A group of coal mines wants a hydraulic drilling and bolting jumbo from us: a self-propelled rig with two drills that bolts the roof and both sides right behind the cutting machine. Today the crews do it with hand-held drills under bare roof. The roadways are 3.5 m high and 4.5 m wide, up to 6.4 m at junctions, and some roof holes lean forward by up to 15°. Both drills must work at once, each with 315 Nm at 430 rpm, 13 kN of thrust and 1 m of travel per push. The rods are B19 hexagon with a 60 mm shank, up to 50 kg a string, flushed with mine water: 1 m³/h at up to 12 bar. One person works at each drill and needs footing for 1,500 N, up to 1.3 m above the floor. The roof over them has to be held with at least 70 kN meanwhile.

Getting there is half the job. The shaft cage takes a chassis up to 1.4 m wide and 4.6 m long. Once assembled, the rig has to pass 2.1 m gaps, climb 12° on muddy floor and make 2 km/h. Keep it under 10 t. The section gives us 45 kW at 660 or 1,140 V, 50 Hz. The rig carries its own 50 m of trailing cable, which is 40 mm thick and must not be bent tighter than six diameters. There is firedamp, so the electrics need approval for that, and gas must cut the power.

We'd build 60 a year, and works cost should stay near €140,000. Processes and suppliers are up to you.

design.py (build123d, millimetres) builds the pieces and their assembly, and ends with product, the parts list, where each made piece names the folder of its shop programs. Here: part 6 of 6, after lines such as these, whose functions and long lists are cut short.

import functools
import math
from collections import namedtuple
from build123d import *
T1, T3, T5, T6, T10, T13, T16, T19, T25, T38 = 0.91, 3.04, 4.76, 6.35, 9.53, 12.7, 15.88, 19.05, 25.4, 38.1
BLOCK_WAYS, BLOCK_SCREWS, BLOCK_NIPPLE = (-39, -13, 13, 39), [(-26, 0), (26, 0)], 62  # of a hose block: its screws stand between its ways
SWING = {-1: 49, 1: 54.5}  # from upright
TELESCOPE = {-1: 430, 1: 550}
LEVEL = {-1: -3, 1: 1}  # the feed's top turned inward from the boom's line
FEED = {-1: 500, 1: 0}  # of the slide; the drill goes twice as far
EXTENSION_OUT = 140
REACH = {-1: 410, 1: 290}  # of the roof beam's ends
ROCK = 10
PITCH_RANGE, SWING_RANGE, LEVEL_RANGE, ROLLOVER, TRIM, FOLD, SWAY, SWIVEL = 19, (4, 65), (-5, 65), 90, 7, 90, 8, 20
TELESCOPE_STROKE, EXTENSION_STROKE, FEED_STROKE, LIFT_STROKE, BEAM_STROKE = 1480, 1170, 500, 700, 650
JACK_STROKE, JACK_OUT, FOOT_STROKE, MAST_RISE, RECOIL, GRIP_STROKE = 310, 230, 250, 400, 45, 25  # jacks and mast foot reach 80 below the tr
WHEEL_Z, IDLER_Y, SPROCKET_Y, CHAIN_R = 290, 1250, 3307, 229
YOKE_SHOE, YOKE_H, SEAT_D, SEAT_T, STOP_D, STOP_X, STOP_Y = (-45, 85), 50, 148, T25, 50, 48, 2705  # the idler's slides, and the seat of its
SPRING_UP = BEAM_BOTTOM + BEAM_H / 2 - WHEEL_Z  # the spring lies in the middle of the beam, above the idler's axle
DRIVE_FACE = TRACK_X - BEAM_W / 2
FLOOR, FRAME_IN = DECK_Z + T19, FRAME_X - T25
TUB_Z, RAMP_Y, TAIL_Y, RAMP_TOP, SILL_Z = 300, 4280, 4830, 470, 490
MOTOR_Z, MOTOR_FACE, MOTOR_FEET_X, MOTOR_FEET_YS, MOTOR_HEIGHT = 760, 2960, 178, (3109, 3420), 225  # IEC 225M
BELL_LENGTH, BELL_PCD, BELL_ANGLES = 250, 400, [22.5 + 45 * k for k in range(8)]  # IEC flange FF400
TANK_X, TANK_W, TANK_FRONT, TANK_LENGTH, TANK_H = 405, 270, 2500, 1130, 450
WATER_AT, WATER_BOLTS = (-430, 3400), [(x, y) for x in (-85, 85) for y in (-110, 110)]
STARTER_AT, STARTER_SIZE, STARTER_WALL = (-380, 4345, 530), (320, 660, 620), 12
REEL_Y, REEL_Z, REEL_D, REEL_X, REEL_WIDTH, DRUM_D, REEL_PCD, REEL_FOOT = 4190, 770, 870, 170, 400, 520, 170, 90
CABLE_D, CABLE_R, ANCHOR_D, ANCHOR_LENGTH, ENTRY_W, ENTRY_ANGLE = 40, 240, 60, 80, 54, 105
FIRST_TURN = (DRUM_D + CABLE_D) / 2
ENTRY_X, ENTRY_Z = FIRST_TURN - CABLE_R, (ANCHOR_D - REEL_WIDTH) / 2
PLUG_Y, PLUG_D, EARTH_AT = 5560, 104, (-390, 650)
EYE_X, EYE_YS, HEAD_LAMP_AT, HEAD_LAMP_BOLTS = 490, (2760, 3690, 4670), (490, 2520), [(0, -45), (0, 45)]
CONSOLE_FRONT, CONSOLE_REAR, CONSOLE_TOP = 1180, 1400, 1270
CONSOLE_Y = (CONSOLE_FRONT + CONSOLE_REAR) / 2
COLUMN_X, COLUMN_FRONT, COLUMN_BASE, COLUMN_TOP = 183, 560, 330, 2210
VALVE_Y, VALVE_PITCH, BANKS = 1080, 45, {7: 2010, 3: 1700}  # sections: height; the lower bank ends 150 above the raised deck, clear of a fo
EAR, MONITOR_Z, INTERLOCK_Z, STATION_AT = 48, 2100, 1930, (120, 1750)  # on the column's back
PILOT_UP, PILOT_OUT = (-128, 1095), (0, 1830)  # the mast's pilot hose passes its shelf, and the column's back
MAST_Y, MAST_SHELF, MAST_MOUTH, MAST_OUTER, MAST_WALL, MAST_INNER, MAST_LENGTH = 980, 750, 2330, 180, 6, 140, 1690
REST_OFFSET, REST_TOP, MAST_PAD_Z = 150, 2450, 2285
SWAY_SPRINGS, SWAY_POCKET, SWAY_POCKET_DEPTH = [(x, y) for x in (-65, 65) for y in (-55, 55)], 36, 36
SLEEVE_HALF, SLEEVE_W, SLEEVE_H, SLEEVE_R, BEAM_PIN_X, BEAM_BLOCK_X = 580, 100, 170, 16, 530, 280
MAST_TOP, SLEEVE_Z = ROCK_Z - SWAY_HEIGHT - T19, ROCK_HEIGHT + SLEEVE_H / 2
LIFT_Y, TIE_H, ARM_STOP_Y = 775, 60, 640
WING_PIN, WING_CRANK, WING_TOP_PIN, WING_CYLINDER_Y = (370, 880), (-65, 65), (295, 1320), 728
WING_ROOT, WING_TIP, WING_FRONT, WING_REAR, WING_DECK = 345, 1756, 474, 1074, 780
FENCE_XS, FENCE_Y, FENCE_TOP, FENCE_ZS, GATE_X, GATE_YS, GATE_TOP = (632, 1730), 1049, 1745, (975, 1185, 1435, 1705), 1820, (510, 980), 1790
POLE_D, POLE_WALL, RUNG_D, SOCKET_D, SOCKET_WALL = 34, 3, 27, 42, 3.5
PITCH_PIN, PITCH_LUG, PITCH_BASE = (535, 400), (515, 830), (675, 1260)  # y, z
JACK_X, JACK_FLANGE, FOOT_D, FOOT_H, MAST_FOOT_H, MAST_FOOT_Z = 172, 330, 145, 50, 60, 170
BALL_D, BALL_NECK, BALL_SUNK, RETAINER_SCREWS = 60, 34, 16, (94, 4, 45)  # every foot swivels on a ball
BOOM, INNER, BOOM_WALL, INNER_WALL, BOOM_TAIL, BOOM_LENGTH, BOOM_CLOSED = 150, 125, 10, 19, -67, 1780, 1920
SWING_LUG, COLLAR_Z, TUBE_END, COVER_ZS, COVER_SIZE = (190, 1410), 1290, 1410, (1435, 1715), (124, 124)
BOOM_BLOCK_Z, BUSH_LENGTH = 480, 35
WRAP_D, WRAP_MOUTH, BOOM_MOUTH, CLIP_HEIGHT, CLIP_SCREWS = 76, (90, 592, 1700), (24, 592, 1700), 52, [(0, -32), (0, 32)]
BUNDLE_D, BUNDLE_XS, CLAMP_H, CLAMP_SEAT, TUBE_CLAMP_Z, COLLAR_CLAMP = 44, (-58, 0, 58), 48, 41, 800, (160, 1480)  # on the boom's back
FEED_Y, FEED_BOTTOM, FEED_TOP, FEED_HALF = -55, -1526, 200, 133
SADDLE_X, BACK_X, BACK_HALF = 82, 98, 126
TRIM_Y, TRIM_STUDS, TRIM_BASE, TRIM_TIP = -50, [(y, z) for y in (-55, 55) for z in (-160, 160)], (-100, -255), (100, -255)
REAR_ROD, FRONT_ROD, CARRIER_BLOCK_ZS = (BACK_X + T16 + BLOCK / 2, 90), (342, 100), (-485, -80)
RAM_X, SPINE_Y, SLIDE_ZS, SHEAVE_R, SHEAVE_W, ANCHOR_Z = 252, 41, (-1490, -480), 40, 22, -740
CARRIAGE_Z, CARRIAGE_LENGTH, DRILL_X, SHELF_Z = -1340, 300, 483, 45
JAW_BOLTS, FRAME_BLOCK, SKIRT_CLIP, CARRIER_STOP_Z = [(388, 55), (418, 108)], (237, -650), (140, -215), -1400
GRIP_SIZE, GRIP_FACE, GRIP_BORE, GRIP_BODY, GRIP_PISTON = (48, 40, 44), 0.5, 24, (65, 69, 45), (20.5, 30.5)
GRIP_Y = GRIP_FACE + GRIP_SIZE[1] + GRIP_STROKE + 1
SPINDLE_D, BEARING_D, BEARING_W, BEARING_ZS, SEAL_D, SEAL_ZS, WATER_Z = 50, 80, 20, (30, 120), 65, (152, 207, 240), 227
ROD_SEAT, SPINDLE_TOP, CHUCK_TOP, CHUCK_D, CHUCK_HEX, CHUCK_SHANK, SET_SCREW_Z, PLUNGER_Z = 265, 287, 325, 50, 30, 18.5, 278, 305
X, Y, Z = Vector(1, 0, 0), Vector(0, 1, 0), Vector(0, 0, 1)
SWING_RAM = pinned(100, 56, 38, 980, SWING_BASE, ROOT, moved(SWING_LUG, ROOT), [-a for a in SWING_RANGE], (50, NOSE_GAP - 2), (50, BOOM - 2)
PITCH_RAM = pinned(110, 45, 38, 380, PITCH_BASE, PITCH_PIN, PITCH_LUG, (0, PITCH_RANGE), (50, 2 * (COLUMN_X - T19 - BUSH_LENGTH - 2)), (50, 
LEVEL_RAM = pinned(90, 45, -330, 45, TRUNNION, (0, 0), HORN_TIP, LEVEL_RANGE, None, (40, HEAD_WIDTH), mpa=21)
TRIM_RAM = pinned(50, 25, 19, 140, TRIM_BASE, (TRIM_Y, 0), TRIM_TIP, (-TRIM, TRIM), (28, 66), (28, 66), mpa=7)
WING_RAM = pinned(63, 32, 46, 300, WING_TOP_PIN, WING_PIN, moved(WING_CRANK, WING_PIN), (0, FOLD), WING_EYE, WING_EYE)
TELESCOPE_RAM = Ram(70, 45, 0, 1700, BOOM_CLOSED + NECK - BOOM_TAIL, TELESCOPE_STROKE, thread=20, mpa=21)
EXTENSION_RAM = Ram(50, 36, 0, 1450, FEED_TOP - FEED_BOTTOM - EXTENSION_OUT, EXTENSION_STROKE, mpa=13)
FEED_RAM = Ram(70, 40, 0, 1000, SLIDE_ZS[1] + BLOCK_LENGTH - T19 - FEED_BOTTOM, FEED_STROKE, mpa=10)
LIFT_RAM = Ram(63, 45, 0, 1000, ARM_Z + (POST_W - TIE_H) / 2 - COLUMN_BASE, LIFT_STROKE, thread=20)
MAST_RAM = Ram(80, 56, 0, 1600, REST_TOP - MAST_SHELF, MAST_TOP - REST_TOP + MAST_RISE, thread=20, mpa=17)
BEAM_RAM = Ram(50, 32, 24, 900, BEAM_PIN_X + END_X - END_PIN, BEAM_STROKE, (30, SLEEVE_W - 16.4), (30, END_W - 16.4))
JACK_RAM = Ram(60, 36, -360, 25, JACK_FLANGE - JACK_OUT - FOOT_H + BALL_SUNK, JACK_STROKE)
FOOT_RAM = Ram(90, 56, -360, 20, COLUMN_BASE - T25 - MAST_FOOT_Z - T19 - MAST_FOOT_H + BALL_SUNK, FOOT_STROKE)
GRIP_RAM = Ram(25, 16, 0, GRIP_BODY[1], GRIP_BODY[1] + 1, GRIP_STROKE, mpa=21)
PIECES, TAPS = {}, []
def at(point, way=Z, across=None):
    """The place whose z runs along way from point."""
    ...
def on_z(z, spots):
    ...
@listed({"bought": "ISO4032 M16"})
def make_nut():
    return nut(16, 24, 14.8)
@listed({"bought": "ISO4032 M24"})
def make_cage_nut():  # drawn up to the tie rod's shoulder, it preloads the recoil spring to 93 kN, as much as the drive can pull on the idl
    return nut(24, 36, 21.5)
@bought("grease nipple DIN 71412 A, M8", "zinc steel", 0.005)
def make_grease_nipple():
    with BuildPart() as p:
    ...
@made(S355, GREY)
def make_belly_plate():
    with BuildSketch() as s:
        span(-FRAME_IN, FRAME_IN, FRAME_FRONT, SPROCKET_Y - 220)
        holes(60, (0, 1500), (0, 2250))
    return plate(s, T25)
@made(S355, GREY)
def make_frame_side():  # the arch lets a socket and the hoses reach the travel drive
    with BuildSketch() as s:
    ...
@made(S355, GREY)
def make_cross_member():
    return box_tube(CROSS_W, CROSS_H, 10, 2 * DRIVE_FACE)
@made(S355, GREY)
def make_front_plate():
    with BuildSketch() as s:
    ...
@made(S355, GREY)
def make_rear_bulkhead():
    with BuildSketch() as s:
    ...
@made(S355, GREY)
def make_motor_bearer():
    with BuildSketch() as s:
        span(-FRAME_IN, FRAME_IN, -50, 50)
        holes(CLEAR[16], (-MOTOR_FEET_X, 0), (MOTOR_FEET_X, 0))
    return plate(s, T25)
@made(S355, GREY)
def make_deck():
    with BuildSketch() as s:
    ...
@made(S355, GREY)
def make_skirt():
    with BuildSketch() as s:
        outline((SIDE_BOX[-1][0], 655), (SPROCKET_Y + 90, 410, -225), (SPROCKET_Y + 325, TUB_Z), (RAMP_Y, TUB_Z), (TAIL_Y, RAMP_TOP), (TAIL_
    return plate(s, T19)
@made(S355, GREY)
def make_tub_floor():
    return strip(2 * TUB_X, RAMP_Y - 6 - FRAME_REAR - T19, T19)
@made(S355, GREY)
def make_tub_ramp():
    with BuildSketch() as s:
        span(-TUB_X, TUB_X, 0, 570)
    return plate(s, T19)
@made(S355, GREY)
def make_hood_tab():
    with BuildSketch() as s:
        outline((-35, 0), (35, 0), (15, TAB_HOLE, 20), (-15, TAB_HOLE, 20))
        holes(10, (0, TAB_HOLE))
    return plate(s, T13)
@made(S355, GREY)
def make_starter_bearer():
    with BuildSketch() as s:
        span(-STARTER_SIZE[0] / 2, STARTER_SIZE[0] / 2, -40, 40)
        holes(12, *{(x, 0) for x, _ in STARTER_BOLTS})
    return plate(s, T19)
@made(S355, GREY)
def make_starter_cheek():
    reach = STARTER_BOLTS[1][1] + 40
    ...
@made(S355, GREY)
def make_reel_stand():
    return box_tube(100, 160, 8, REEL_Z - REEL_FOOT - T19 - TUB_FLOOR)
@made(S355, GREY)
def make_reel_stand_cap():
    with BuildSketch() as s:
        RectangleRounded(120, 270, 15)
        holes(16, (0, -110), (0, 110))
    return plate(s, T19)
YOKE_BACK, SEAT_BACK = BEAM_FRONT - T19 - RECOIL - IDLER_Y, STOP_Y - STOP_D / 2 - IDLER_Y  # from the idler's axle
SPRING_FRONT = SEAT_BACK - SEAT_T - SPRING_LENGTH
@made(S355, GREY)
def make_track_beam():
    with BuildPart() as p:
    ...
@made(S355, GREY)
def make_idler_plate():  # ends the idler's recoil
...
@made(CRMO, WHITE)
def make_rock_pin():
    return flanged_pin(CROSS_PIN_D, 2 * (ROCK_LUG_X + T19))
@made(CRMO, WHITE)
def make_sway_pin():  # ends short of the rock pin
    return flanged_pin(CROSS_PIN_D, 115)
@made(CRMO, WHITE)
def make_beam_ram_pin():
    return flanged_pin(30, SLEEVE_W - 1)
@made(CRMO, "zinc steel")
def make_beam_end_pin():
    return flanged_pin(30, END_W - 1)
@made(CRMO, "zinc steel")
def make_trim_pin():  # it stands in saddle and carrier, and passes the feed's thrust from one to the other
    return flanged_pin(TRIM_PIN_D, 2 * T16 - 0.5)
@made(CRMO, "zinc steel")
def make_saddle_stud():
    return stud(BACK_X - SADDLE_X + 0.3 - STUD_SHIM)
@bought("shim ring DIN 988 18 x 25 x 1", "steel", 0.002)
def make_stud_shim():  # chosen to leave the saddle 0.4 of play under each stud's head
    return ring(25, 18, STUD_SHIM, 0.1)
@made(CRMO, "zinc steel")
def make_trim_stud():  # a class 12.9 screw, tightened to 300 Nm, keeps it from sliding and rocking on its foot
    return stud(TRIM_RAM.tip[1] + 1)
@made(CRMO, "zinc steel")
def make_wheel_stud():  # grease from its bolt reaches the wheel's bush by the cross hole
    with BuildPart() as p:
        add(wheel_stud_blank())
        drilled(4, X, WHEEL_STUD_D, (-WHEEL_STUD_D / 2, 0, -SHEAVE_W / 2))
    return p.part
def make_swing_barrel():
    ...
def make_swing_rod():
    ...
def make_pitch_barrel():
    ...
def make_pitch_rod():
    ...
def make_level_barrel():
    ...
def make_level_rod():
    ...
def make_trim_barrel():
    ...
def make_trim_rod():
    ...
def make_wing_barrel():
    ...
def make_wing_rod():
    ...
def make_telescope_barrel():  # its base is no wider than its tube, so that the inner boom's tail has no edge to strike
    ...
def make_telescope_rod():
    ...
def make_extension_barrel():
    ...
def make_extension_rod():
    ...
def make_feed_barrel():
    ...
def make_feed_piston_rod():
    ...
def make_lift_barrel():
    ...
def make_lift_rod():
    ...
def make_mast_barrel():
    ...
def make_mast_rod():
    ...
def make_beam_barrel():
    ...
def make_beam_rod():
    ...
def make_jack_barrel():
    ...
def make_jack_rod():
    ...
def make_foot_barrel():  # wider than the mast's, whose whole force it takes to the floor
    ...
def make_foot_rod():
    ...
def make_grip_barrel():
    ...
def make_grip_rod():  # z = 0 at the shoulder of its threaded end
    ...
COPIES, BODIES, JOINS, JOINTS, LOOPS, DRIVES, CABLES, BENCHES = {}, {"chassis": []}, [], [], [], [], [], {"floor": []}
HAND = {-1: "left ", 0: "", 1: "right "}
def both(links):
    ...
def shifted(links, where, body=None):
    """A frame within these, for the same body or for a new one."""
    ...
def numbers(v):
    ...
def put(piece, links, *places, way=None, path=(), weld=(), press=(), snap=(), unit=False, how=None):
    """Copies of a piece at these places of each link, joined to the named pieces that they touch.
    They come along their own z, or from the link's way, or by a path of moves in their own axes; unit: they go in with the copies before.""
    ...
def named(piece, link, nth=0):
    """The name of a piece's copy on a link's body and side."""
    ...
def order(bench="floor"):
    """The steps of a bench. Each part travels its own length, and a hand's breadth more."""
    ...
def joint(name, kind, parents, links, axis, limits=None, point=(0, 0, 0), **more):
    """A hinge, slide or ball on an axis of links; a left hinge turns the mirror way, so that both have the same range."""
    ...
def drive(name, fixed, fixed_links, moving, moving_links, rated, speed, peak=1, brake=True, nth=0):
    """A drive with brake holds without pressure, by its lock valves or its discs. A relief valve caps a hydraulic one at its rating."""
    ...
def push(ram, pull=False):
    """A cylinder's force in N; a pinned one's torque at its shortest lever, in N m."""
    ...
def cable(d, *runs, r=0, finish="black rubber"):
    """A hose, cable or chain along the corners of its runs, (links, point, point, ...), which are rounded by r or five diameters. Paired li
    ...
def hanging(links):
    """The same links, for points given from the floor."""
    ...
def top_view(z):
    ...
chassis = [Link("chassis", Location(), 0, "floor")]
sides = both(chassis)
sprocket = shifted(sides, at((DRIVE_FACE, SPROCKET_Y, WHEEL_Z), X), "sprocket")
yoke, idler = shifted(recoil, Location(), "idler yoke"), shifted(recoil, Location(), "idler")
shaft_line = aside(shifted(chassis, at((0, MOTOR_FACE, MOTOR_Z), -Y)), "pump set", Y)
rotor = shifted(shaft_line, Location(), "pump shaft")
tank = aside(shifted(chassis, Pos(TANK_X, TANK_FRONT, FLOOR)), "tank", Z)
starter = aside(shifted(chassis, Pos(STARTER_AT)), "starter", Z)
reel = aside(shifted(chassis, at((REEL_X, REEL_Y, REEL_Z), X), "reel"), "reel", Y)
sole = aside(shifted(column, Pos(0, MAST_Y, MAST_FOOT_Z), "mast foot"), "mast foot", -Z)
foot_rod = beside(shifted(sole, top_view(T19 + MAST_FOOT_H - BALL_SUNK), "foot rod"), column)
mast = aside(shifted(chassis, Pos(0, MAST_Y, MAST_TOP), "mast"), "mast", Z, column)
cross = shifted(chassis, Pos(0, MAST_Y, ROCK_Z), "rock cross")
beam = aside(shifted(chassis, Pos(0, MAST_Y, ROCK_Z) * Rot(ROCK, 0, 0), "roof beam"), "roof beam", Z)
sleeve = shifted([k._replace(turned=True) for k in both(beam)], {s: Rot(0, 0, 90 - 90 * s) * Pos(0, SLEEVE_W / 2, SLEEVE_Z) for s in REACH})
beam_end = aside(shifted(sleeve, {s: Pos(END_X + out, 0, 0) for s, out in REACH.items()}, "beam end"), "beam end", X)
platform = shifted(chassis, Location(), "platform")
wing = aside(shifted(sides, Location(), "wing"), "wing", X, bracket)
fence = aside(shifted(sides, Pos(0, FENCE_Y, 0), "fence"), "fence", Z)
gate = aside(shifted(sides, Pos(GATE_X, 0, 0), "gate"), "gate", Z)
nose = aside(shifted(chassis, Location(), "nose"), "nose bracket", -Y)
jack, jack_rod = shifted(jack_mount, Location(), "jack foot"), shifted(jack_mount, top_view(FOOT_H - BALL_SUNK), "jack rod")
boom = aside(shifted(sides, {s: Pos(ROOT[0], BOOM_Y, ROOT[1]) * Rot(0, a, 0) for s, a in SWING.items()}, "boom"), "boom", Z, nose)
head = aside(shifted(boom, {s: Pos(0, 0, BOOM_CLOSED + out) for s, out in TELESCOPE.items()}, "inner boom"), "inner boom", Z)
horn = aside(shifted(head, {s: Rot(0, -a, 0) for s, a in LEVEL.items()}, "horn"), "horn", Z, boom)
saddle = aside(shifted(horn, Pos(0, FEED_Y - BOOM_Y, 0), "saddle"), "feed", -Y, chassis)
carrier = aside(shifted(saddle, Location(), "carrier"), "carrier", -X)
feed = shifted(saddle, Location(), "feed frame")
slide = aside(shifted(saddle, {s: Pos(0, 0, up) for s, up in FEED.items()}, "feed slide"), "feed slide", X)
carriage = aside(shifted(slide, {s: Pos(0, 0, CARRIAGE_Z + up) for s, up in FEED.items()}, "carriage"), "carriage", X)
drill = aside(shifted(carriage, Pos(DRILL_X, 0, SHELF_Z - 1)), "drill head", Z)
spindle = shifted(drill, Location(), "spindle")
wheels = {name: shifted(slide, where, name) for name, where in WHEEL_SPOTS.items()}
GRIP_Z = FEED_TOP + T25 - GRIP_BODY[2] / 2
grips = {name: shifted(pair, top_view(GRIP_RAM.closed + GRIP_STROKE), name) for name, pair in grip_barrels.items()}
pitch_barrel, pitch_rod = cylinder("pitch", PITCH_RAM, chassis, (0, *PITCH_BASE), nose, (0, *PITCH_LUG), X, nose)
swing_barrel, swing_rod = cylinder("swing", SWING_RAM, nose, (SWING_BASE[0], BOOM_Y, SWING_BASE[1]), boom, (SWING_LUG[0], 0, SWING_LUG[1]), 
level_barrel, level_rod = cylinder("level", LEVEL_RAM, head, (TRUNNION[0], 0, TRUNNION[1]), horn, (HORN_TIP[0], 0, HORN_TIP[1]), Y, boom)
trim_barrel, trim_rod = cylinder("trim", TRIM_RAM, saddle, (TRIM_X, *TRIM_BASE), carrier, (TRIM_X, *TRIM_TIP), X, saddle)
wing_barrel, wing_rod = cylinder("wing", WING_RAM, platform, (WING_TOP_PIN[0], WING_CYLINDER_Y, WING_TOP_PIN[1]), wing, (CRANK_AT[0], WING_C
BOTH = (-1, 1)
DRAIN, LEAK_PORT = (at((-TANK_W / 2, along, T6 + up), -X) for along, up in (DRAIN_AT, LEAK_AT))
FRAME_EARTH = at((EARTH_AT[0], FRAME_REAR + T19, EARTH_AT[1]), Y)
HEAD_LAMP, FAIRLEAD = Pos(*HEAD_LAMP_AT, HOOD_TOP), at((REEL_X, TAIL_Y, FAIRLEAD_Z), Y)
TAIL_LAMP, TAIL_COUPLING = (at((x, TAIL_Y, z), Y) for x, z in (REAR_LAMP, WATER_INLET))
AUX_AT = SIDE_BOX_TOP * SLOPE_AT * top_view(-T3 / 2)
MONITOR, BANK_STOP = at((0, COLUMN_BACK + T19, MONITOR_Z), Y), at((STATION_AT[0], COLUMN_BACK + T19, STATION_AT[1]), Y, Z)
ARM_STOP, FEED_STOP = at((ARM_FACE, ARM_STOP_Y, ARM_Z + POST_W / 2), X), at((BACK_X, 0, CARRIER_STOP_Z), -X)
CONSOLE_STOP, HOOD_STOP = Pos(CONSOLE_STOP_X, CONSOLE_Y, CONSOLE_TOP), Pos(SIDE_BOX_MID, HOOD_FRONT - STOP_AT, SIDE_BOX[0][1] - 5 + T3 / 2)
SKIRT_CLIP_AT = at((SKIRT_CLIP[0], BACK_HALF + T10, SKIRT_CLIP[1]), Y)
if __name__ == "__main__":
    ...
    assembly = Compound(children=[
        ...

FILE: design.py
        *put(make_gate_stile, gate, at((0, sum(GATE_YS) / 2, FENCE_ZS[0] + RUNG_D / 2), Z, Y), way=-Z, weld=[make_gate_hoop]),  # Gate stile
        *put(make_gate_rung, gate, at((0, GATE_YS[0], FENCE_ZS[0]), Y, Z), way=-Z, weld=[make_gate_hoop, make_gate_stile]),  # Gate rung
    ])

    # The axes. Lock valves hold every cylinder, and the ends of its stroke are the stops. A barrel's hinge only follows its link; its range is nominal
    joint("pumps", "hinge", chassis, rotor, Z)
    joint("track", "hinge", sides, sprocket, Z)
    joint("recoil", "slide", sides, yoke, X, (0, RECOIL))
    joint("idler", "hinge", yoke, idler, Z)
    joint("reel", "hinge", chassis, reel, Z)
    joint("mast foot", "slide", chassis, foot_rod, -Z, (0, FOOT_STROKE))
    joint("mast foot swivel", "ball", foot_rod, sole, Z, (-SWIVEL, SWIVEL), (0, 0, T19 + MAST_FOOT_H - BALL_SUNK), slack=True)
    joint("mast", "slide", chassis, mast, Z, (REST_TOP - MAST_TOP, MAST_RISE))
    joint("beam sway", "hinge", mast, cross, Y, (-SWAY, SWAY))
    joint("beam rock", "hinge", cross, beam, -X, (0, 2 * ROCK), holds_by="load")
    joint("beam end", "slide", beam, beam_end, X, {s: (-out, BEAM_STROKE - out) for s, out in REACH.items()})
    joint("platform lift", "slide", chassis, platform, Z, (0, LIFT_STROKE))
    joint("wing", "hinge", platform, wing, -Y, (0, FOLD), (WING_PIN[0], WING_CYLINDER_Y, WING_PIN[1]))
    joint("fence", "slide", wing, fence, Z, (0, 150), (FENCE_XS[0], 0, WING_DECK), comes_out=True)
    joint("gate", "slide", wing, gate, Z, (0, 150), (0, GATE_YS[0], WING_DECK), loose=True)
    joint("pitch", "hinge", chassis, nose, X, (0, PITCH_RANGE), (0, *PITCH_PIN), after={"left jack": -JACK_OUT, "right jack": -JACK_OUT})
    joint("jack", "slide", nose, jack_rod, -Z, (-JACK_OUT, JACK_STROKE - JACK_OUT), (0, 0, JACK_FLANGE))
    joint("jack swivel", "ball", jack_rod, jack, Z, (-SWIVEL, SWIVEL), (0, 0, FOOT_H - BALL_SUNK), slack=True, after={"*jack": -JACK_OUT})
    joint("swing", "hinge", nose, boom, Y, {s: [limit - a for limit in SWING_RANGE] for s, a in SWING.items()})
    joint("telescope", "slide", boom, head, Z, {s: (-out, TELESCOPE_STROKE - out) for s, out in TELESCOPE.items()})
    joint("level", "hinge", head, horn, -Y, {s: [limit - a for limit in LEVEL_RANGE] for s, a in LEVEL.items()})
    joint("rollover", "hinge", horn, saddle, Y, (-ROLLOVER, ROLLOVER))
    joint("trim", "hinge", saddle, carrier, X, (-TRIM, TRIM), (BACK_X, TRIM_Y, 0))
    joint("extension", "slide", carrier, feed, Z, (-EXTENSION_OUT, EXTENSION_STROKE - EXTENSION_OUT), (REAR_ROD[0], 0, 0))
    joint("feed", "slide", feed, slide, Z, {s: (-up, FEED_STROKE - up) for s, up in FEED.items()}, (RAM_X, 0, SHEAVE_ZS[1]))
    joint("carriage", "slide", feed, carriage, Z, {s: (-2 * up, 2 * (FEED_STROKE - up)) for s, up in FEED.items()}, (FRONT_ROD[0], 0, 0))
    joint("spindle", "hinge", carriage, spindle, Z)
    for name, pair in wheels.items():
        joint(name, "hinge", slide, pair, Z)
    for name, pair in grips.items():
        joint(name, "slide", feed, pair, Z, (-GRIP_STROKE, 0))
    depth = lambda body: 0 if body == "chassis" else 1 + depth(next(j["on"] for j in JOINTS if j["moves"] == body))
    JOINTS[:] = sorted(JOINTS, key=lambda j: depth(j["moves"]))

    # The drives, in N or N m, and mm or degrees a second
    drive("pumps", make_main_motor, chassis, make_main_motor_rotor, rotor, 292, 8820, 2.2, False)
    drive("track", make_travel_motor, sides, make_travel_hub, sprocket, 10500, 165)
    drive("reel", make_reel_motor, chassis, make_reel_motor_hub, reel, 300, 150)
    drive("mast foot", make_foot_barrel, chassis, make_foot_rod, foot_rod, push(FOOT_RAM), 50)
    drive("mast", make_mast_barrel, chassis, make_mast_rod, mast, push(MAST_RAM), 80)
    drive("beam end", make_beam_barrel, sleeve, make_beam_rod, beam_end, push(BEAM_RAM, True), 60)
    drive("platform lift", make_lift_barrel, chassis, make_lift_rod, platform, push(LIFT_RAM), 60)
    drive("wing", make_wing_barrel, wing_barrel, make_wing_rod, wing_rod, push(WING_RAM), 15)
    drive("pitch", make_pitch_barrel, pitch_barrel, make_pitch_rod, pitch_rod, push(PITCH_RAM, True), 5)
    drive("jack", make_jack_barrel, nose, make_jack_rod, jack_rod, push(JACK_RAM), 50)
    drive("swing", make_swing_barrel, swing_barrel, make_swing_rod, swing_rod, push(SWING_RAM), 8)
    drive("telescope", make_telescope_barrel, boom, make_telescope_rod, head, push(TELESCOPE_RAM, True), 100)
    drive("level", make_level_barrel, level_barrel, make_level_rod, level_rod, push(LEVEL_RAM, True), 15)
    drive("rollover", make_rollover_housing, horn, make_rollover_shaft, saddle, 4400, 20)
    drive("trim", make_trim_barrel, trim_barrel, make_trim_rod, trim_rod, push(TRIM_RAM, True), 5)
    drive("extension", make_extension_barrel, carrier, make_extension_rod, feed, push(EXTENSION_RAM), 100)
    drive("feed", make_feed_barrel, slide, make_feed_piston_rod, feed, push(FEED_RAM), 50)  # the chains halve it at the drill
    drive("spindle", make_drill_motor, carriage, make_drill_motor_shaft, spindle, 315, 2580, brake=False)
    for n, (name, pair) in enumerate(grips.items()):
        drive(name, make_grip_barrel, feed, make_grip_rod, pair, push(GRIP_RAM), 25, nth=n)

    # Cables: power, then the 24 V lamps and the 12 V trip circuits. Each has a gland of its own, and a wire from there to its unit in the starter
    valve_z, fitting_x, suction_z = CONSOLE_TOP - T5 - 150, TANK_X + FITTING_X, FLOOR + T6 + SUCTION_AT[1]
    end_wall = STARTER_WALL - STARTER_SIZE[1] / 2

    def gland(name, out=70):
        """The mouth of a gland, and a point before it."""
        x, z = (POWER_X, POWER_GLANDS[name]) if name in POWER_GLANDS else (GLAND_X, {**LAMP_GLANDS, **TRIP_GLANDS}[name])
        mouth = starter[0].point((x, -STARTER_SIZE[1] / 2 - GLAND_LENGTH - CHAMBER * (name in TRIP_GLANDS), z))
        return mouth, mouth - Y * out

    cable(CABLE_D, (hanging(reel), (REEL_X, 4358, 418)), (chassis, (REEL_X, TAIL_Y - 50, FAIRLEAD_Z - 40), (REEL_X, TAIL_Y + 450, FAIRLEAD_Z - 10), (REEL_X, TAIL_Y + 490, PLUG_D / 2), (REEL_X, PLUG_Y, PLUG_D / 2)), r=CABLE_R)
    anchor_x = ENTRY_X - CABLE_R
    cable(CABLE_D, (reel, *on_z(ENTRY_Z, [(FIRST_TURN, 0), (FIRST_TURN, -CABLE_R), (anchor_x, -CABLE_R), (anchor_x, ANCHOR_LENGTH)])), r=CABLE_R)
    cable(28, (reel, (anchor_x, ANCHOR_LENGTH, ENTRY_Z), (anchor_x, 170, ENTRY_Z), (-20, 170, 40), (0, 0, 40), (0, 0, 8 - T13 - REEL_WIDTH / 2)), r=85)
    cable(40, (chassis, (-130, 4128, REEL_Z), (-130, 3760, REEL_Z), *gland("supply", 210)[::-1]))
    cable(40, (chassis, *gland("motor", 170), (0, 3560, 1060), (0, 3410, 1060)))
    cable(8, (chassis, (FRAME_EARTH * top_view(6.4)).position, (EARTH_AT[0], 3780, EARTH_AT[1]), (EARTH_AT[0], 3845, 600), (EARTH_AT[0], 3910, EARTH_AT[1]), starter[0].point(EARTH_BOSS) - Y * 6.4), finish="#7fae2e plastic")  # earth bond, stud to stud
    for d, *points in ((20, (POWER_X, end_wall, POWER_GLANDS["supply"]), (POWER_X, -207, 390)), (20, (60, -37, 450), (60, 37, 450)), (16, (60, 122, 535), (60, 122, 575), (POWER_X, end_wall, POWER_GLANDS["motor"])),
                       (8, (60, -80, 375), (60, -80, 330), (60, 80, 330), (60, 80, 285)), (8, (80, 37, 190), (80, -37, 190)), (8, (100, -60, 280), (100, -60, 320), (100, 60, 320), (100, 60, 365)), (8, (POWER_X, end_wall, 352), (POWER_X, -160, 352), (POWER_X, -160, 280))):  # the last is the pilot core
        cable(d, (starter, *points))

    for (x, y), glands in (((15, SWITCHGEAR["transformer"][0]), LAMP_GLANDS), ((45, SWITCHGEAR["relay"][0]), TRIP_GLANDS)):
        for k, z in enumerate(glands.values()):
            cable(8, (starter, (x, y + 40 - 20 * k, 220), (-30, y + 40 - 20 * k, 220), (GLAND_X, y - 20 * k, z), (GLAND_X, end_wall, z)))
    cable(10, (chassis, *gland("tail lamp"), (-420, 3880, 1200), (REAR_LAMP[0], 4680, 1200), (REAR_LAMP[0], 4770, REAR_LAMP[1]), (REAR_LAMP[0], TAIL_Y, REAR_LAMP[1])))
    cable(10, (chassis, *gland("left lamp"), (-560, 3760, 1190), (-560, 2700, 1190)), (sides[:1], (*HEAD_LAMP_AT, 1190), HEAD_LAMP.position))
    cable(10, (chassis, *gland("right lamp"), (-420, 3790, 1190), (HEAD_LAMP_AT[0], 3745, 1190), (HEAD_LAMP_AT[0], 3600, 1200), (*HEAD_LAMP_AT, 1200), HEAD_LAMP.position))
    cable(10, (shifted(sides, HEAD_LAMP), (20, 50, 14), (20, 60, 45), (20, 150, 60), (20, 150, 300), (20, 44, 226)))  # each head lamp's own lead, from its foot to its back
    cable(10, (chassis, *gland("oil"), (-420, 3720, 1170), (180, 3720, 1170), (180, 2750, 1205), (fitting_x - 15, 2750, 1205)))
    cable(10, (chassis, *gland("reel", 60), (-300, 3850, 700), (-175, 3850, 720), (-175, 4150, 720)))
    cable(10, (chassis, *gland("methane", 50), (-470, 3860, 500), (-160, 3845, 500), (-160, 1400, 500), (-110, 1200, 500), (-110, 1060, 500), (-215, 1060, 500), (-215, 1100, 790), (-215, 1162, 850), (-60, 1162, 900), (-68, 1156, 1400), (-68, 1156, MONITOR_Z - 50), (-38, 1160, MONITOR_Z - 50)))
    hood_stop, console_stop = ((button * top_view(-45)).position for button in (HOOD_STOP, CONSOLE_STOP))
    into_box = (GROMMET_AT[0], 2500, GROMMET_AT[1] + 6), (GROMMET_AT[0], 2330, GROMMET_AT[1] + 6), hood_stop - Z * 70, hood_stop
    cable(10, (chassis, *gland("left stops"), (-560, 3700, 1000)), (sides[:1], *into_box))
    cable(10, (chassis, *gland("right stops", 110), (-380, 3745, 1140), (570, 3745, 1140)), (sides[1:], (570, 2600, 1000), *into_box))
    cable(10, (sides, hood_stop, (470, 2200, 960), *[(GROMMET_AT[0], y, GROMMET_AT[1] - 6) for y in (2300, 2475)], (210, 2445, 940), (210, 2445, 640), (210, 1330, 640), (210, 1330, 1000), console_stop - Z * 120, console_stop))
    bank_stop, arm_stop = (BANK_STOP * Pos(0, 0, 28)).position, (ARM_STOP * Pos(0, 0, 28)).position
    cable(10, (sides, console_stop, (260, 1260, 1080), (190, 1260, 950), (190, 1260, 610), (105, 1220, 610), (105, 1060, 610), (205, 1060, 620), (205, 1100, 830), (205, 1162, 890), (130, 1162, 950), (95, 1172, 1400), bank_stop - Z * 35 - X * 25))
    cable(10, (sides, bank_stop - Z * 35 + X * 25, (145, 1165, 1420), (210, 1165, 1380), (215, 1100, 1300), (215, 1050, 900)), (both(platform), (240, 880, 900), (240, 860, 1250), (363, 780, 1270), (363, ARM_STOP_Y, 1270), arm_stop - Z * 35), r=80)
    cable(10, (sides, bank_stop + Z * 35 + X * 25, (145, 1165, 1811), (205, 1150, 1811), (205, 885, 1811), (150, 885, 1790), (150, 885, 2196), (150, 600, 2196), WRAP_MOUTH))  # on in the wrap to the feed

    # Hoses of the power unit and the tram valve
    tram = lambda x, y, z: ((x, y, valve_z), (x, y, z))
    suction_y, lower_z = TANK_FRONT + SUCTION_AT[0], BANKS[3] - bank_rows(3)[0] - 25
    cable(SUCTION_D, (chassis, (TANK_X - TANK_W / 2 - 50, suction_y, suction_z), (125, suction_y, suction_z)))
    cable(24, (chassis, (112, 2480, MOTOR_Z), (112, 2310, MOTOR_Z), (36, 2310, MOTOR_Z)))  # the gear pump shares the suction
    case_port, leak_port = shaft_line[0].point((0, 88, BELL_LENGTH + 55)), tank[0].point((LEAK_PORT * top_view(T16)).position)
    cable(18, (chassis, case_port, (0, case_port.Y, 1010), (0, leak_port.Y, 1010), leak_port - X * 110, leak_port))  # the main pump's case drain, past cooler and filter
    cable(32, (chassis, *tram(-110, 1330, 540), (-222, 2545, 540), (-222, 2545, MOTOR_Z), (-125, 2545, MOTOR_Z)))
    cable(32, (chassis, *tram(110, 1300, 600), (-160, 2200, 620), (-160, 2300, 870), (-160, 2555, 870), (-440, 2555, 870)))
    cable(32, (chassis, (-440, 3005, 1100), (-330, 3005, 1100), (-180, 3005, 1215), (120, 3005, 1215), (120, 3400, 1215), (fitting_x - 50, 3400, 1215)))
    cable(24, (chassis, (0, 2310, 810), (0, 2310, 900), (-120, 2460, 895), (-200, 2780, 938), (-300, 2780, 938)))  # to the fan
    cable(24, (chassis, (-335, 2825, 938), (-335, 3000, 938), (-280, 3250, 1000), (-280, 3600, 1225), (fitting_x, 3600, 1225), (fitting_x, 3450, 1225)))
    aux = lambda y: [(AUX_AT * Pos(0, y, z)).position for z in (-110, -190)]
    cable(24, (chassis, (-125, 2495, 790), (-300, 2495, 790), (-330, 2470, 790)), (sides[:1], (420, 2440, 790), (420, 2300, 790), *aux(-45)[::-1]))
    cable(24, (sides[:1], *aux(45), (555, 2300, 795)), (chassis, (-555, 3570, 795), (WATER_AT[0] - 47, 3570, FLOOR + 100)))  # to the water pump's motor, and back
    cable(24, (chassis, (TAIL_COUPLING * top_view(-30)).position, (WATER_INLET[0], 3950, WATER_INLET[1]), (-255, 3680, 900), (-255, 3215, 830), (WATER_AT[0] + 62, 3215, 830)))  # mine water to the pump
    cable(40, (sides, *tram(45, 1320, 410), (45, 3050, 410), (80, SPROCKET_Y, 300), (DRIVE_FACE - 52, SPROCKET_Y, 300)))
    cable(24, (chassis, *tram(0, 1330, 460), (120, 3780, 420), (480, 3780, 420), (480, 3900, REEL_Z), (480, 4128, REEL_Z)))
    cable(20, (chassis, *tram(20, 1250, 600), (20, 1090, 600), (20, 1080, 680), (25, MAST_Y + 10, 680)))
    cable(20, (sides, *tram(110, 1250, 510), (110, 760, 510), (12, 700, 370)), (both(nose), (12, 130, 370), (35, 130, 630), (35, 0, 630), (JACK_X - 63, 0, 630)))
    cable(32, (sides, *tram(85, 1280, 570), (90, 950, 570), (290, 950, 590), (300, 1040, 1200), (260, 1040, lower_z)))
    cable(32, (sides, (260, 1060, 2 * BANKS[3] - lower_z), (260, 1060, BANKS[7] - bank_rows(7)[0] - 25)))
    cable(24, (chassis, (WATER_AT[0], 3195, 830), (WATER_AT[0], 3120, 830), (-275, 3120, 800), (-275, 2700, 800), (-190, 2640, 740), (-190, 2600, 590), (0, 1500, 540)),
          (sides, (55, 1100, 535), (110, 1020, 520), (240, 1020, 520), (240, 1120, 1300), (175, 1170, 1450), (175, 1165, 1800), (240, 1165, 1812), (240, 1165, 1850)))

    # Load-sense hoses: from each upper bank through the lower one, and from the console's ends, to the tram valve; from there and from the side box to the pump
    cable(10, (sides, (300, 1110, BANKS[7] - bank_rows(7)[0] - 25), (300, 1110, 2 * BANKS[3] - lower_z)))
    cable(10, (sides, *tram(55, 1240, 615), (62, 1090, 615), (100, 1005, 622), (265, 1000, 628), (268, 1075, 1200), (225, 1075, lower_z)))
    for d, y in ((10, CONSOLE_Y + 45), (24, CONSOLE_Y - 40)):  # the thicker is the supply, on the left with the pilot hose from the jacks
        cable(d, (sides, (130, y, valve_z + 75), (SETUP_X - 45, y, valve_z + 75)))
    cable(10, (chassis, *tram(-79, 1340, 665), (40, 2190, 665), (40, 2190, 860), (30, 2410, 860)))
    cable(10, (sides[:1], *aux(0), (470, 2300, 800), (470, 2480, 800), (300, 2510, 826), (45, 2510, 835)))

    # The interlock: a pilot hose from the mast's full bore, a load-sense line from each upper bank, and a pilot hose to each lower one
    cable(10, (chassis, (-35, MAST_Y - 45, 715), (-35, 895, 715), (PILOT_UP[0], 895, 690), (*PILOT_UP, 690), (*PILOT_UP, PILOT_OUT[1] - 50), (0, PILOT_UP[1], PILOT_OUT[1]), (0, 1190, PILOT_OUT[1]), (0, 1190, INTERLOCK_Z - 45)), r=30)
    cable(10, (sides, (38, 1174, INTERLOCK_Z + 30), (COLUMN_X + 10, 1174, INTERLOCK_Z + 30)))
    cable(10, (sides, (24, 1195, INTERLOCK_Z - 45), (24, 1230, BANKS[3] - 40), (220, 1230, BANKS[3] - 40), (220, 1190, BANKS[3] - 40)))

    # Hoses from the valve banks. Those for boom and feed pass over the platform's tie inside the column; the lift's goes down behind it
    rows = [z + up for sections, z in BANKS.items() for up in bank_rows(sections)]
    elbow = lambda row, y: Vector(COLUMN_X + BANK_PORTS[y] - 13, VALVE_Y + y - 13, rows[row])
    for row in range(1, len(rows)):
        x, z = 24 + 14.5 * (9 - row), 2095 - 45 * row
        for y, lane, top in ((-45, 880, 2196), (35, 860, 2176)):
            start, (mouth, fall) = elbow(row, y), (BOOM_MOUTH, 2841 - top) if row in (5, 6) else (WRAP_MOUTH, 2781 - top)
            cable(14, (sides, start, (start.X, lane, z + 15), (x, lane, z), (x, lane, top), (x, fall, top), mouth))
    start = elbow(0, -45)
    cable(18, (sides, start, (start.X, 905, 2115), (130, 905, 2095), (130, 905, 1620), (140, 845, 1500), (140, 845, 430), (35, LIFT_Y + 12, 430)), r=55)

    # Hoses from the console's ends leave by its windows, and stay behind and inside the rising wings; the beam's hang low there, with slack for the mast's rise
    outlet = lambda k, z: [(SETUP_X + 25 * k, CONSOLE_Y + LEVER_PITCH * k, height) for height in (CONSOLE_TOP - T5 - 110, z)]
    own = lambda x, z: {s: (x, -s * SLEEVE_W / 2, z) for s in BOTH}
    cable(24, (sides, *outlet(-1, 1080), (430, 1280, 890), (350, 1135, 900), (285, 1142, 1350), (150, 1350, 1330), (120, 1290, 2280), (140, 1220, 2750)), (both(beam), own(BEAM_BLOCK_X - 26, -220), own(BEAM_BLOCK_X - 26, 8)), r=300)
    cable(18, (both(beam), own(BEAM_BLOCK_X + BLOCK_NIPPLE, 24), own(SLEEVE_HALF + 60, 24), own(SLEEVE_HALF + 60, SLEEVE_Z + 10), own(BEAM_PIN_X + 22, SLEEVE_Z + 10)))
    cable(18, (sides, *outlet(0, 1000), (440, 1130, 1000), (326, 1110, 1000), (326, 1060, 760), (300, 880, 760)), (wing_barrel, (5, -140, 370), (5, -65, 300), (50, -25, 230), (50, -14, 146)), r=110)
    down = *outlet(1, 930), (470, 1135, 930), (322, 1130, 880), (322, 1105, 640), (322, 890, 635)
    cable(18, (sides[1:], *down, (170, 880, 630), (35, 845, 570), (35, 850, 715), (35, MAST_Y - 45, 715)))
    cable(18, (sides[:1], *down, (100, 880, 620)), (pitch_barrel, (68, -110, 105), (68, -22, 105)))

    # Two wraps hang from the column to each boom. The small one ends at the boom's block. The large one holds fourteen hoses, the water and the stop button's cable;
    # it parts into three bundles, which lie flat on the boom's back and so pass the platform, and join again to hang to a clip on the feed's carrier.
    # That loop is 2600 long or more; telescope, level and rollover together part its ends by 2200
    clip = lambda along: (SKIRT_CLIP_AT * Pos(0, along, CLIP_HEIGHT)).position
    cheek, top, low = FEED_HALF + T10 + 16, FRAME_BLOCK[1] + BLOCK_NIPPLE, FRAME_BLOCK[1] - BLOCK_NIPPLE
    parting, joining = (-90, 105, 470), {-1: (1670, 420, 960), 1: (1735, 415, 830)}
    cable(40, (sides, BOOM_MOUTH, (BOOM_MOUTH[0], 580, 1500), (25, 200, 585)), (boom, (0, -BOOM / 2 - 23, 290), (0, -BOOM / 2 - 21, BOOM_BLOCK_Z - BLOCK_NIPPLE)), r=130)
    cable(WRAP_D, (sides, WRAP_MOUTH, (WRAP_MOUTH[0], 570, 1520), {-1: (95, 400, 830), 1: (95, 400, 790)}), (boom, parting), r=3 * WRAP_D)
    for x in BUNDLE_XS:
        r, flat, lug = 200 - x, BOOM / 2 + CLAMP_H / 2, COLLAR + CLAMP_H / 2
        bend = Vector(COLLAR_CLAMP[0] + x, lug, COLLAR_CLAMP[1] + 20 + 0.62 * r)
        cable(BUNDLE_D, (boom, parting, (x, flat, parting[2] + 1.6 * (x - parting[0])), (x, flat, TUBE_CLAMP_Z + 60), (bend.X, lug, COLLAR_Z - 70), bend, bend + Z.rotate(Axis.Y, 63) * 1.25 * r),
              (hanging(boom), joining), r=r)
    cable(WRAP_D, (hanging(boom), joining, {-1: (1660, 370, 540), 1: (1760, 350, 420)}), (hanging(carrier), {-1: (1050, 250, 540), 1: (1130, 250, 420)}), (carrier, clip(520), clip(-40)), r=3 * WRAP_D)
    cable(52, (carrier, clip(-40), clip(-290)), (feed, (465, 185, 75), (465, 185, -260), (FRAME_BLOCK[0], cheek + 14, -440), (FRAME_BLOCK[0], cheek + 14, top)), r=160)
    boom_way = lambda k, end, out=0: (BLOCK_WAYS[k], -BOOM / 2 - 16, BOOM_BLOCK_Z + end * (BLOCK_NIPPLE + out))
    cable(18, (boom, boom_way(3, 1), boom_way(3, 1, 240), (260, -110, 720)), (swing_barrel, (72, -105, 105), (72, -22, 105)), r=150)
    cable(14, (boom, boom_way(0, 1), boom_way(0, 1, 90), (70, -140, 630), (70, -94, 420), (64, -100, -105), (0, -42, BOOM_TAIL - T13 - 15)))

    # Twin hoses and the stop button's cable leave the large wrap at the carrier's clip
    branch, way_x = clip(200), BACK_X - 16
    carrier_way = lambda k, end, out=0: (way_x, BLOCK_WAYS[k], FEED_BLOCK_Z + end * (BLOCK_NIPPLE + out))
    cable(24, (carrier, branch, (70, 150, -700), (way_x, 150, -1180), carrier_way(2, -1, 140), carrier_way(2, -1)))
    cable(10, (carrier, branch, (85, 165, -700), (85, 165, -1250), (70, 0, -1250), (70, 0, CARRIER_STOP_Z + 35)))
    cable(14, (carrier, carrier_way(2, 1), carrier_way(2, 1, 60), (50, 0, WINDOW_ZS[3]), (REAR_ROD[0] - 30, 0, WINDOW_ZS[3])))
    cable(14, (carrier, carrier_way(0, 1), carrier_way(0, 1, 110), (10, -60, -640)), (trim_barrel, (-130, 0, 60), (-30, 0, 60)))
    cable(14, (carrier, branch, (60, 175, -520)), (horn, (-120, -185, -420), (-60, -185, -220), (0, -185, -200), (0, -185, -80)))
    cable(14, (carrier, branch, (150, 230, -800)), (level_barrel, (150, -170, -620), (66, -130, -265), (66, -22, -265)), r=150)

    # From the feed's block to its cylinder and the drill, and past it to the grips and the water cap
    cable(14, (feed, (FRAME_BLOCK[0] + 39, cheek, low), (FRAME_BLOCK[0] + 39, cheek, -1610), (RAM_X, 26, -1610), (RAM_X, 26, FEED_BOTTOM)))
    cable(50, (feed, (FRAME_BLOCK[0] - 13, cheek + 12, low)), (slide, (FRAME_BLOCK[0] - 13, 195, -1790), (570, 195, -1790)), (drill, (50, 195, -170), (50, 38, -150)), r=170)
    grip_y, grip_z = GRIP_Y + GRIP_BODY[1] / 2, GRIP_Z - GRIP_BODY[2] / 2
    cable(12, (feed, (FRAME_BLOCK[0] + 20, cheek, top), (290, cheek - 8, -400), (290, cheek - 8, 130), (DRILL_X, 190, GRIP_Z), (DRILL_X, GRIP_Y + GRIP_BODY[1], GRIP_Z)))
    cable(12, (feed, *[(x, side * y, z) for side in BOTH for x, y, z in ((DRILL_X, grip_y, grip_z), (DRILL_X, grip_y, 120), (425, 50, 120))[::-side]]))
    for k, end, loop in ((0, -BLOCK_NIPPLE, [(2070, 0, 1300), (1860, 50, 890), (1100, 95, 840)]), (1, BLOCK_NIPPLE, [(2090, 20, 850), (2340, 180, 1170), (2300, 200, 1680)])):  # flushing water
        cable(18, (drill[k:k + 1], (CAP_NECK + NIPPLE_LENGTH, 0, WATER_Z), (200, 0, WATER_Z)), *zip([hanging(links[k:k + 1]) for links in (drill, slide, feed)], loop), (feed[k:k + 1], (198, cheek, FRAME_BLOCK[1] + 5 * end), (198, cheek, FRAME_BLOCK[1] + end)), r=500)

    # BL 434 leaf chains, drawn round, from the frame over the slide's wheels to the carriage: the upper pair feeds, the lower pair draws back
    reach = T38 / 2 + ANCHOR_REACH
    for y in (-CHAIN_Y, CHAIN_Y):
        for z, way in zip(SHEAVE_ZS, BOTH):
            cable(13, (feed, (RAM_X - SHEAVE_R, y, ANCHOR_Z + way * reach)), (slide, *[(RAM_X + s * SHEAVE_R, y, z + way * SHEAVE_R) for s in BOTH]), (carriage, (RAM_X + SHEAVE_R, y, CARRIAGE_LENGTH / 2 + way * reach)), finish="blackened steel")

    pair = lambda name, value: {HAND[s] + name: value for s in BOTH}
    product = {
        "name": "CMM2-33 hydraulic bolting and drilling jumbo",
        "yearly": 60,

        "pieces": PIECES,
        "bodies": BODIES,
        "joins": JOINS,
        "joints": JOINTS,
        "loops": LOOPS,
        "drives": DRIVES,
        "stops": [*({"joint": "beam rock", "at": angle, "between": [f"Beam sleeve-{n}", "Rock cross-1"]} for n, angle in enumerate((0, 2 * ROCK), 1)),
                  *({"joint": "beam sway", "at": s * SWAY, "between": ["Rock cross-1", f"Sway stop-{2 + s}"]} for s in BOTH),
                  *({"joint": f"{HAND[s]}recoil", "at": way, "between": [f"{piece}-{n}" for piece in pieces]} for n, s in enumerate(BOTH, 1)
                    for way, *pieces in ((0, "Cage nut", "Spring seat"), (RECOIL, "Idler yoke", "Idler plate"))),
                  *({"joint": k.body, "at": 0, "between": [named(make_grip_rod, k), named(make_grip_barrel, frame, n)]} for n, links in enumerate(grips.values()) for frame, k in zip(feed, links))],
        "springs": [*({"copy": f"Sway spring-{n}", "from": ["mast", numbers(mast[0].point((*spot, T19)))], "to": ["rock cross", numbers(cross[0].point((*spot, SWAY_SPRING_TOP)))]} for n, spot in enumerate(SWAY_SPRINGS, 1)),
                    *({"copy": f"Recoil spring-{n}", "from": ["chassis", numbers(k.point((SEAT_BACK - SEAT_T, SPRING_UP, 0)))], "to": [k.body, numbers(k.point((SPRING_FRONT, SPRING_UP, 0)))]} for n, k in enumerate(yoke, 1))],
        "couples": [*({"follows": f"{HAND[s]}idler", "drive": f"{HAND[s]}track", "between": [f"Idler wheel-{n}", f"Sprocket-{n}"], "belt": f"Track chain-{n}"} for n, s in enumerate(BOTH, 1)),
                    *({"follows": f"{HAND[s]}carriage", "drive": f"{HAND[s]}feed", "ratio": 2, "cable": True} for s in BOTH)],
        # Rails. 1140 V (or 660 V), 27 A (47 A): plug, trailing cable 3 x 25 + 16 mm2, slip ring, fused isolator, vacuum contactor, main motor.
        # The cable's fourth core earths starter and motor, and a bond between two studs earths the frame.
        # Its pilot core runs through plug, slip ring and a contact of the methane monitor: gas breaks it, and the section's switch opens too, while the monitor lives on its battery.
        # 36 V, 2 A from the control transformer: the contactor's coil, switched by the protection relay. 24 V, 1.2 A from the same: three lamps, each by its own gland.
        # 12 V, 0.5 A, intrinsically safe, from the relay's five trip inputs, each by its own gland in the safe chamber: methane monitor, oil switch, the reel's end trip,
        # and on each side five stop buttons in series (side box, console, valve bank, platform, feed).
        # Any of them drops the contactor: the pumps stop, the travel brakes close and the lock valves hold every cylinder.
        # Oil, up to 191 L/min or 21 MPa within 42 kW, back through cooler and filter. Every axis has a section of its own; all are closed in the centre and lie in parallel on the pump.
        # The highest load reaches the pump by the load-sense hoses: it delivers only what the open sections ask, 2 MPa over that load, and idles when none is open.
        # A compensator in each section shares the flow, so that both drills (56 L/min each at 15 MPa), both feeds and the water pump work together.
        # Tram valve: tracks, jacks, mast foot, reel. Upper banks, from the top: platform lift, feed, extension, rollover, level, telescope, swing. Lower banks: drill, both grips, trim.
        # Setup valves: beam end, wing, and the mast on the right or the pitch on the left, which a pilot hose locks out while the jacks are down.
        # Until the mast bears on the roof with 76 kN, the interlock valve keeps both drill sections shut and holds feed, extension and the telescope's way out to 4 MPa: 6.6 kN at the drill, where 10.3 would tip the rig
        # at full reach. A mast that runs out without meeting the roof unloads itself, and frees nothing. The rig is worked by levers and has no encoders.
        # The gear pump's 24 L/min drive only the cooler's fan. The water pump runs only while its lever on the left side box is set, and unloads at 12 bar.
        # Water: rear coupling, pump, a cock on each upper bank, the wrap, water cap, spindle, drill rod.
        "cables": CABLES,
        "carries": [{"on": ["Wing deck-1"], "newtons": 1500}, {"on": ["Wing deck-2"], "newtons": 1500}, {"on": ["Seat-1"], "newtons": 1000}],
        # At full reach 13 kN of thrust and the boom's weight ask 70 kNm; the swing cylinder's holding valves yield at 79, or 16 kN. The feed's 19 kN are 14 at the drill, less friction and weight;
        # the extension's 25.5 kN are 19 on the rock, so that the brace jaws still bear with 5 kN under full thrust.
        "tools": [{"on": named(make_chuck, k), "at": numbers(k.point((0, 0, CHUCK_TOP))), "payload_kg": 50} for k in spindle],
        "order": order()[0],
        "show": [{"move": {**pair("jack", -JACK_OUT), "left feed": -FEED_STROKE, "left swing": -15, "right swing": -20, "left level": 37, "right level": 33.5}, "seconds": 1.2},
                 {"move": {"pitch": 8, **pair("rollover", -25), **pair("trim", 5), "left telescope": 300, "right telescope": 200, "mast": 300, "platform lift": 400}, "seconds": 1.2},
                 {"move": {"pitch": 0, **pair("rollover", 0), **pair("trim", 0), "left beam end": 40, "right beam end": 160, "beam sway": 4, **pair("front grip", -20), **pair("rear grip", -20)}, "seconds": 1},
                 {"move": {**pair("jack", 0), "mast foot": MAST_FOOT_Z, "mast": MAST_RISE, "beam rock": ROCK, "beam sway": 0}, "seconds": 0.7},
                 {"move": {**pair("extension", 960), **pair("front grip", 0), **pair("rear grip", 0)}, "seconds": 0.7},
                 {"move": {"left feed": 0, "right feed": FEED_STROKE, **pair("spindle", 1440), "pumps": 3600}, "seconds": 1.6, "steady": True}],
        "spec": {"grams": 8800000,
                 "volts": 1140, "watts": 45000,
                 "work": [{"drive": "right feed", "by": "fluid", "out": "right carriage", "travel": 2 * FEED_STROKE, "newtons": 13000, "rated": push(FEED_RAM)}],
                 "loads": [{"on": "Spindle-2", "newtons": 13000, "way": numbers(drill[1].way(-Z))}, {"joint": "right spindle", "newton_metres": 315}],
                 "flows": [{"of": "water", "bar": 12, "in": numbers(drill[1].point((42, 0, WATER_Z))), "out": numbers(drill[1].point((0, 0, CHUCK_TOP - 10))), "bore": 6}]},
    }
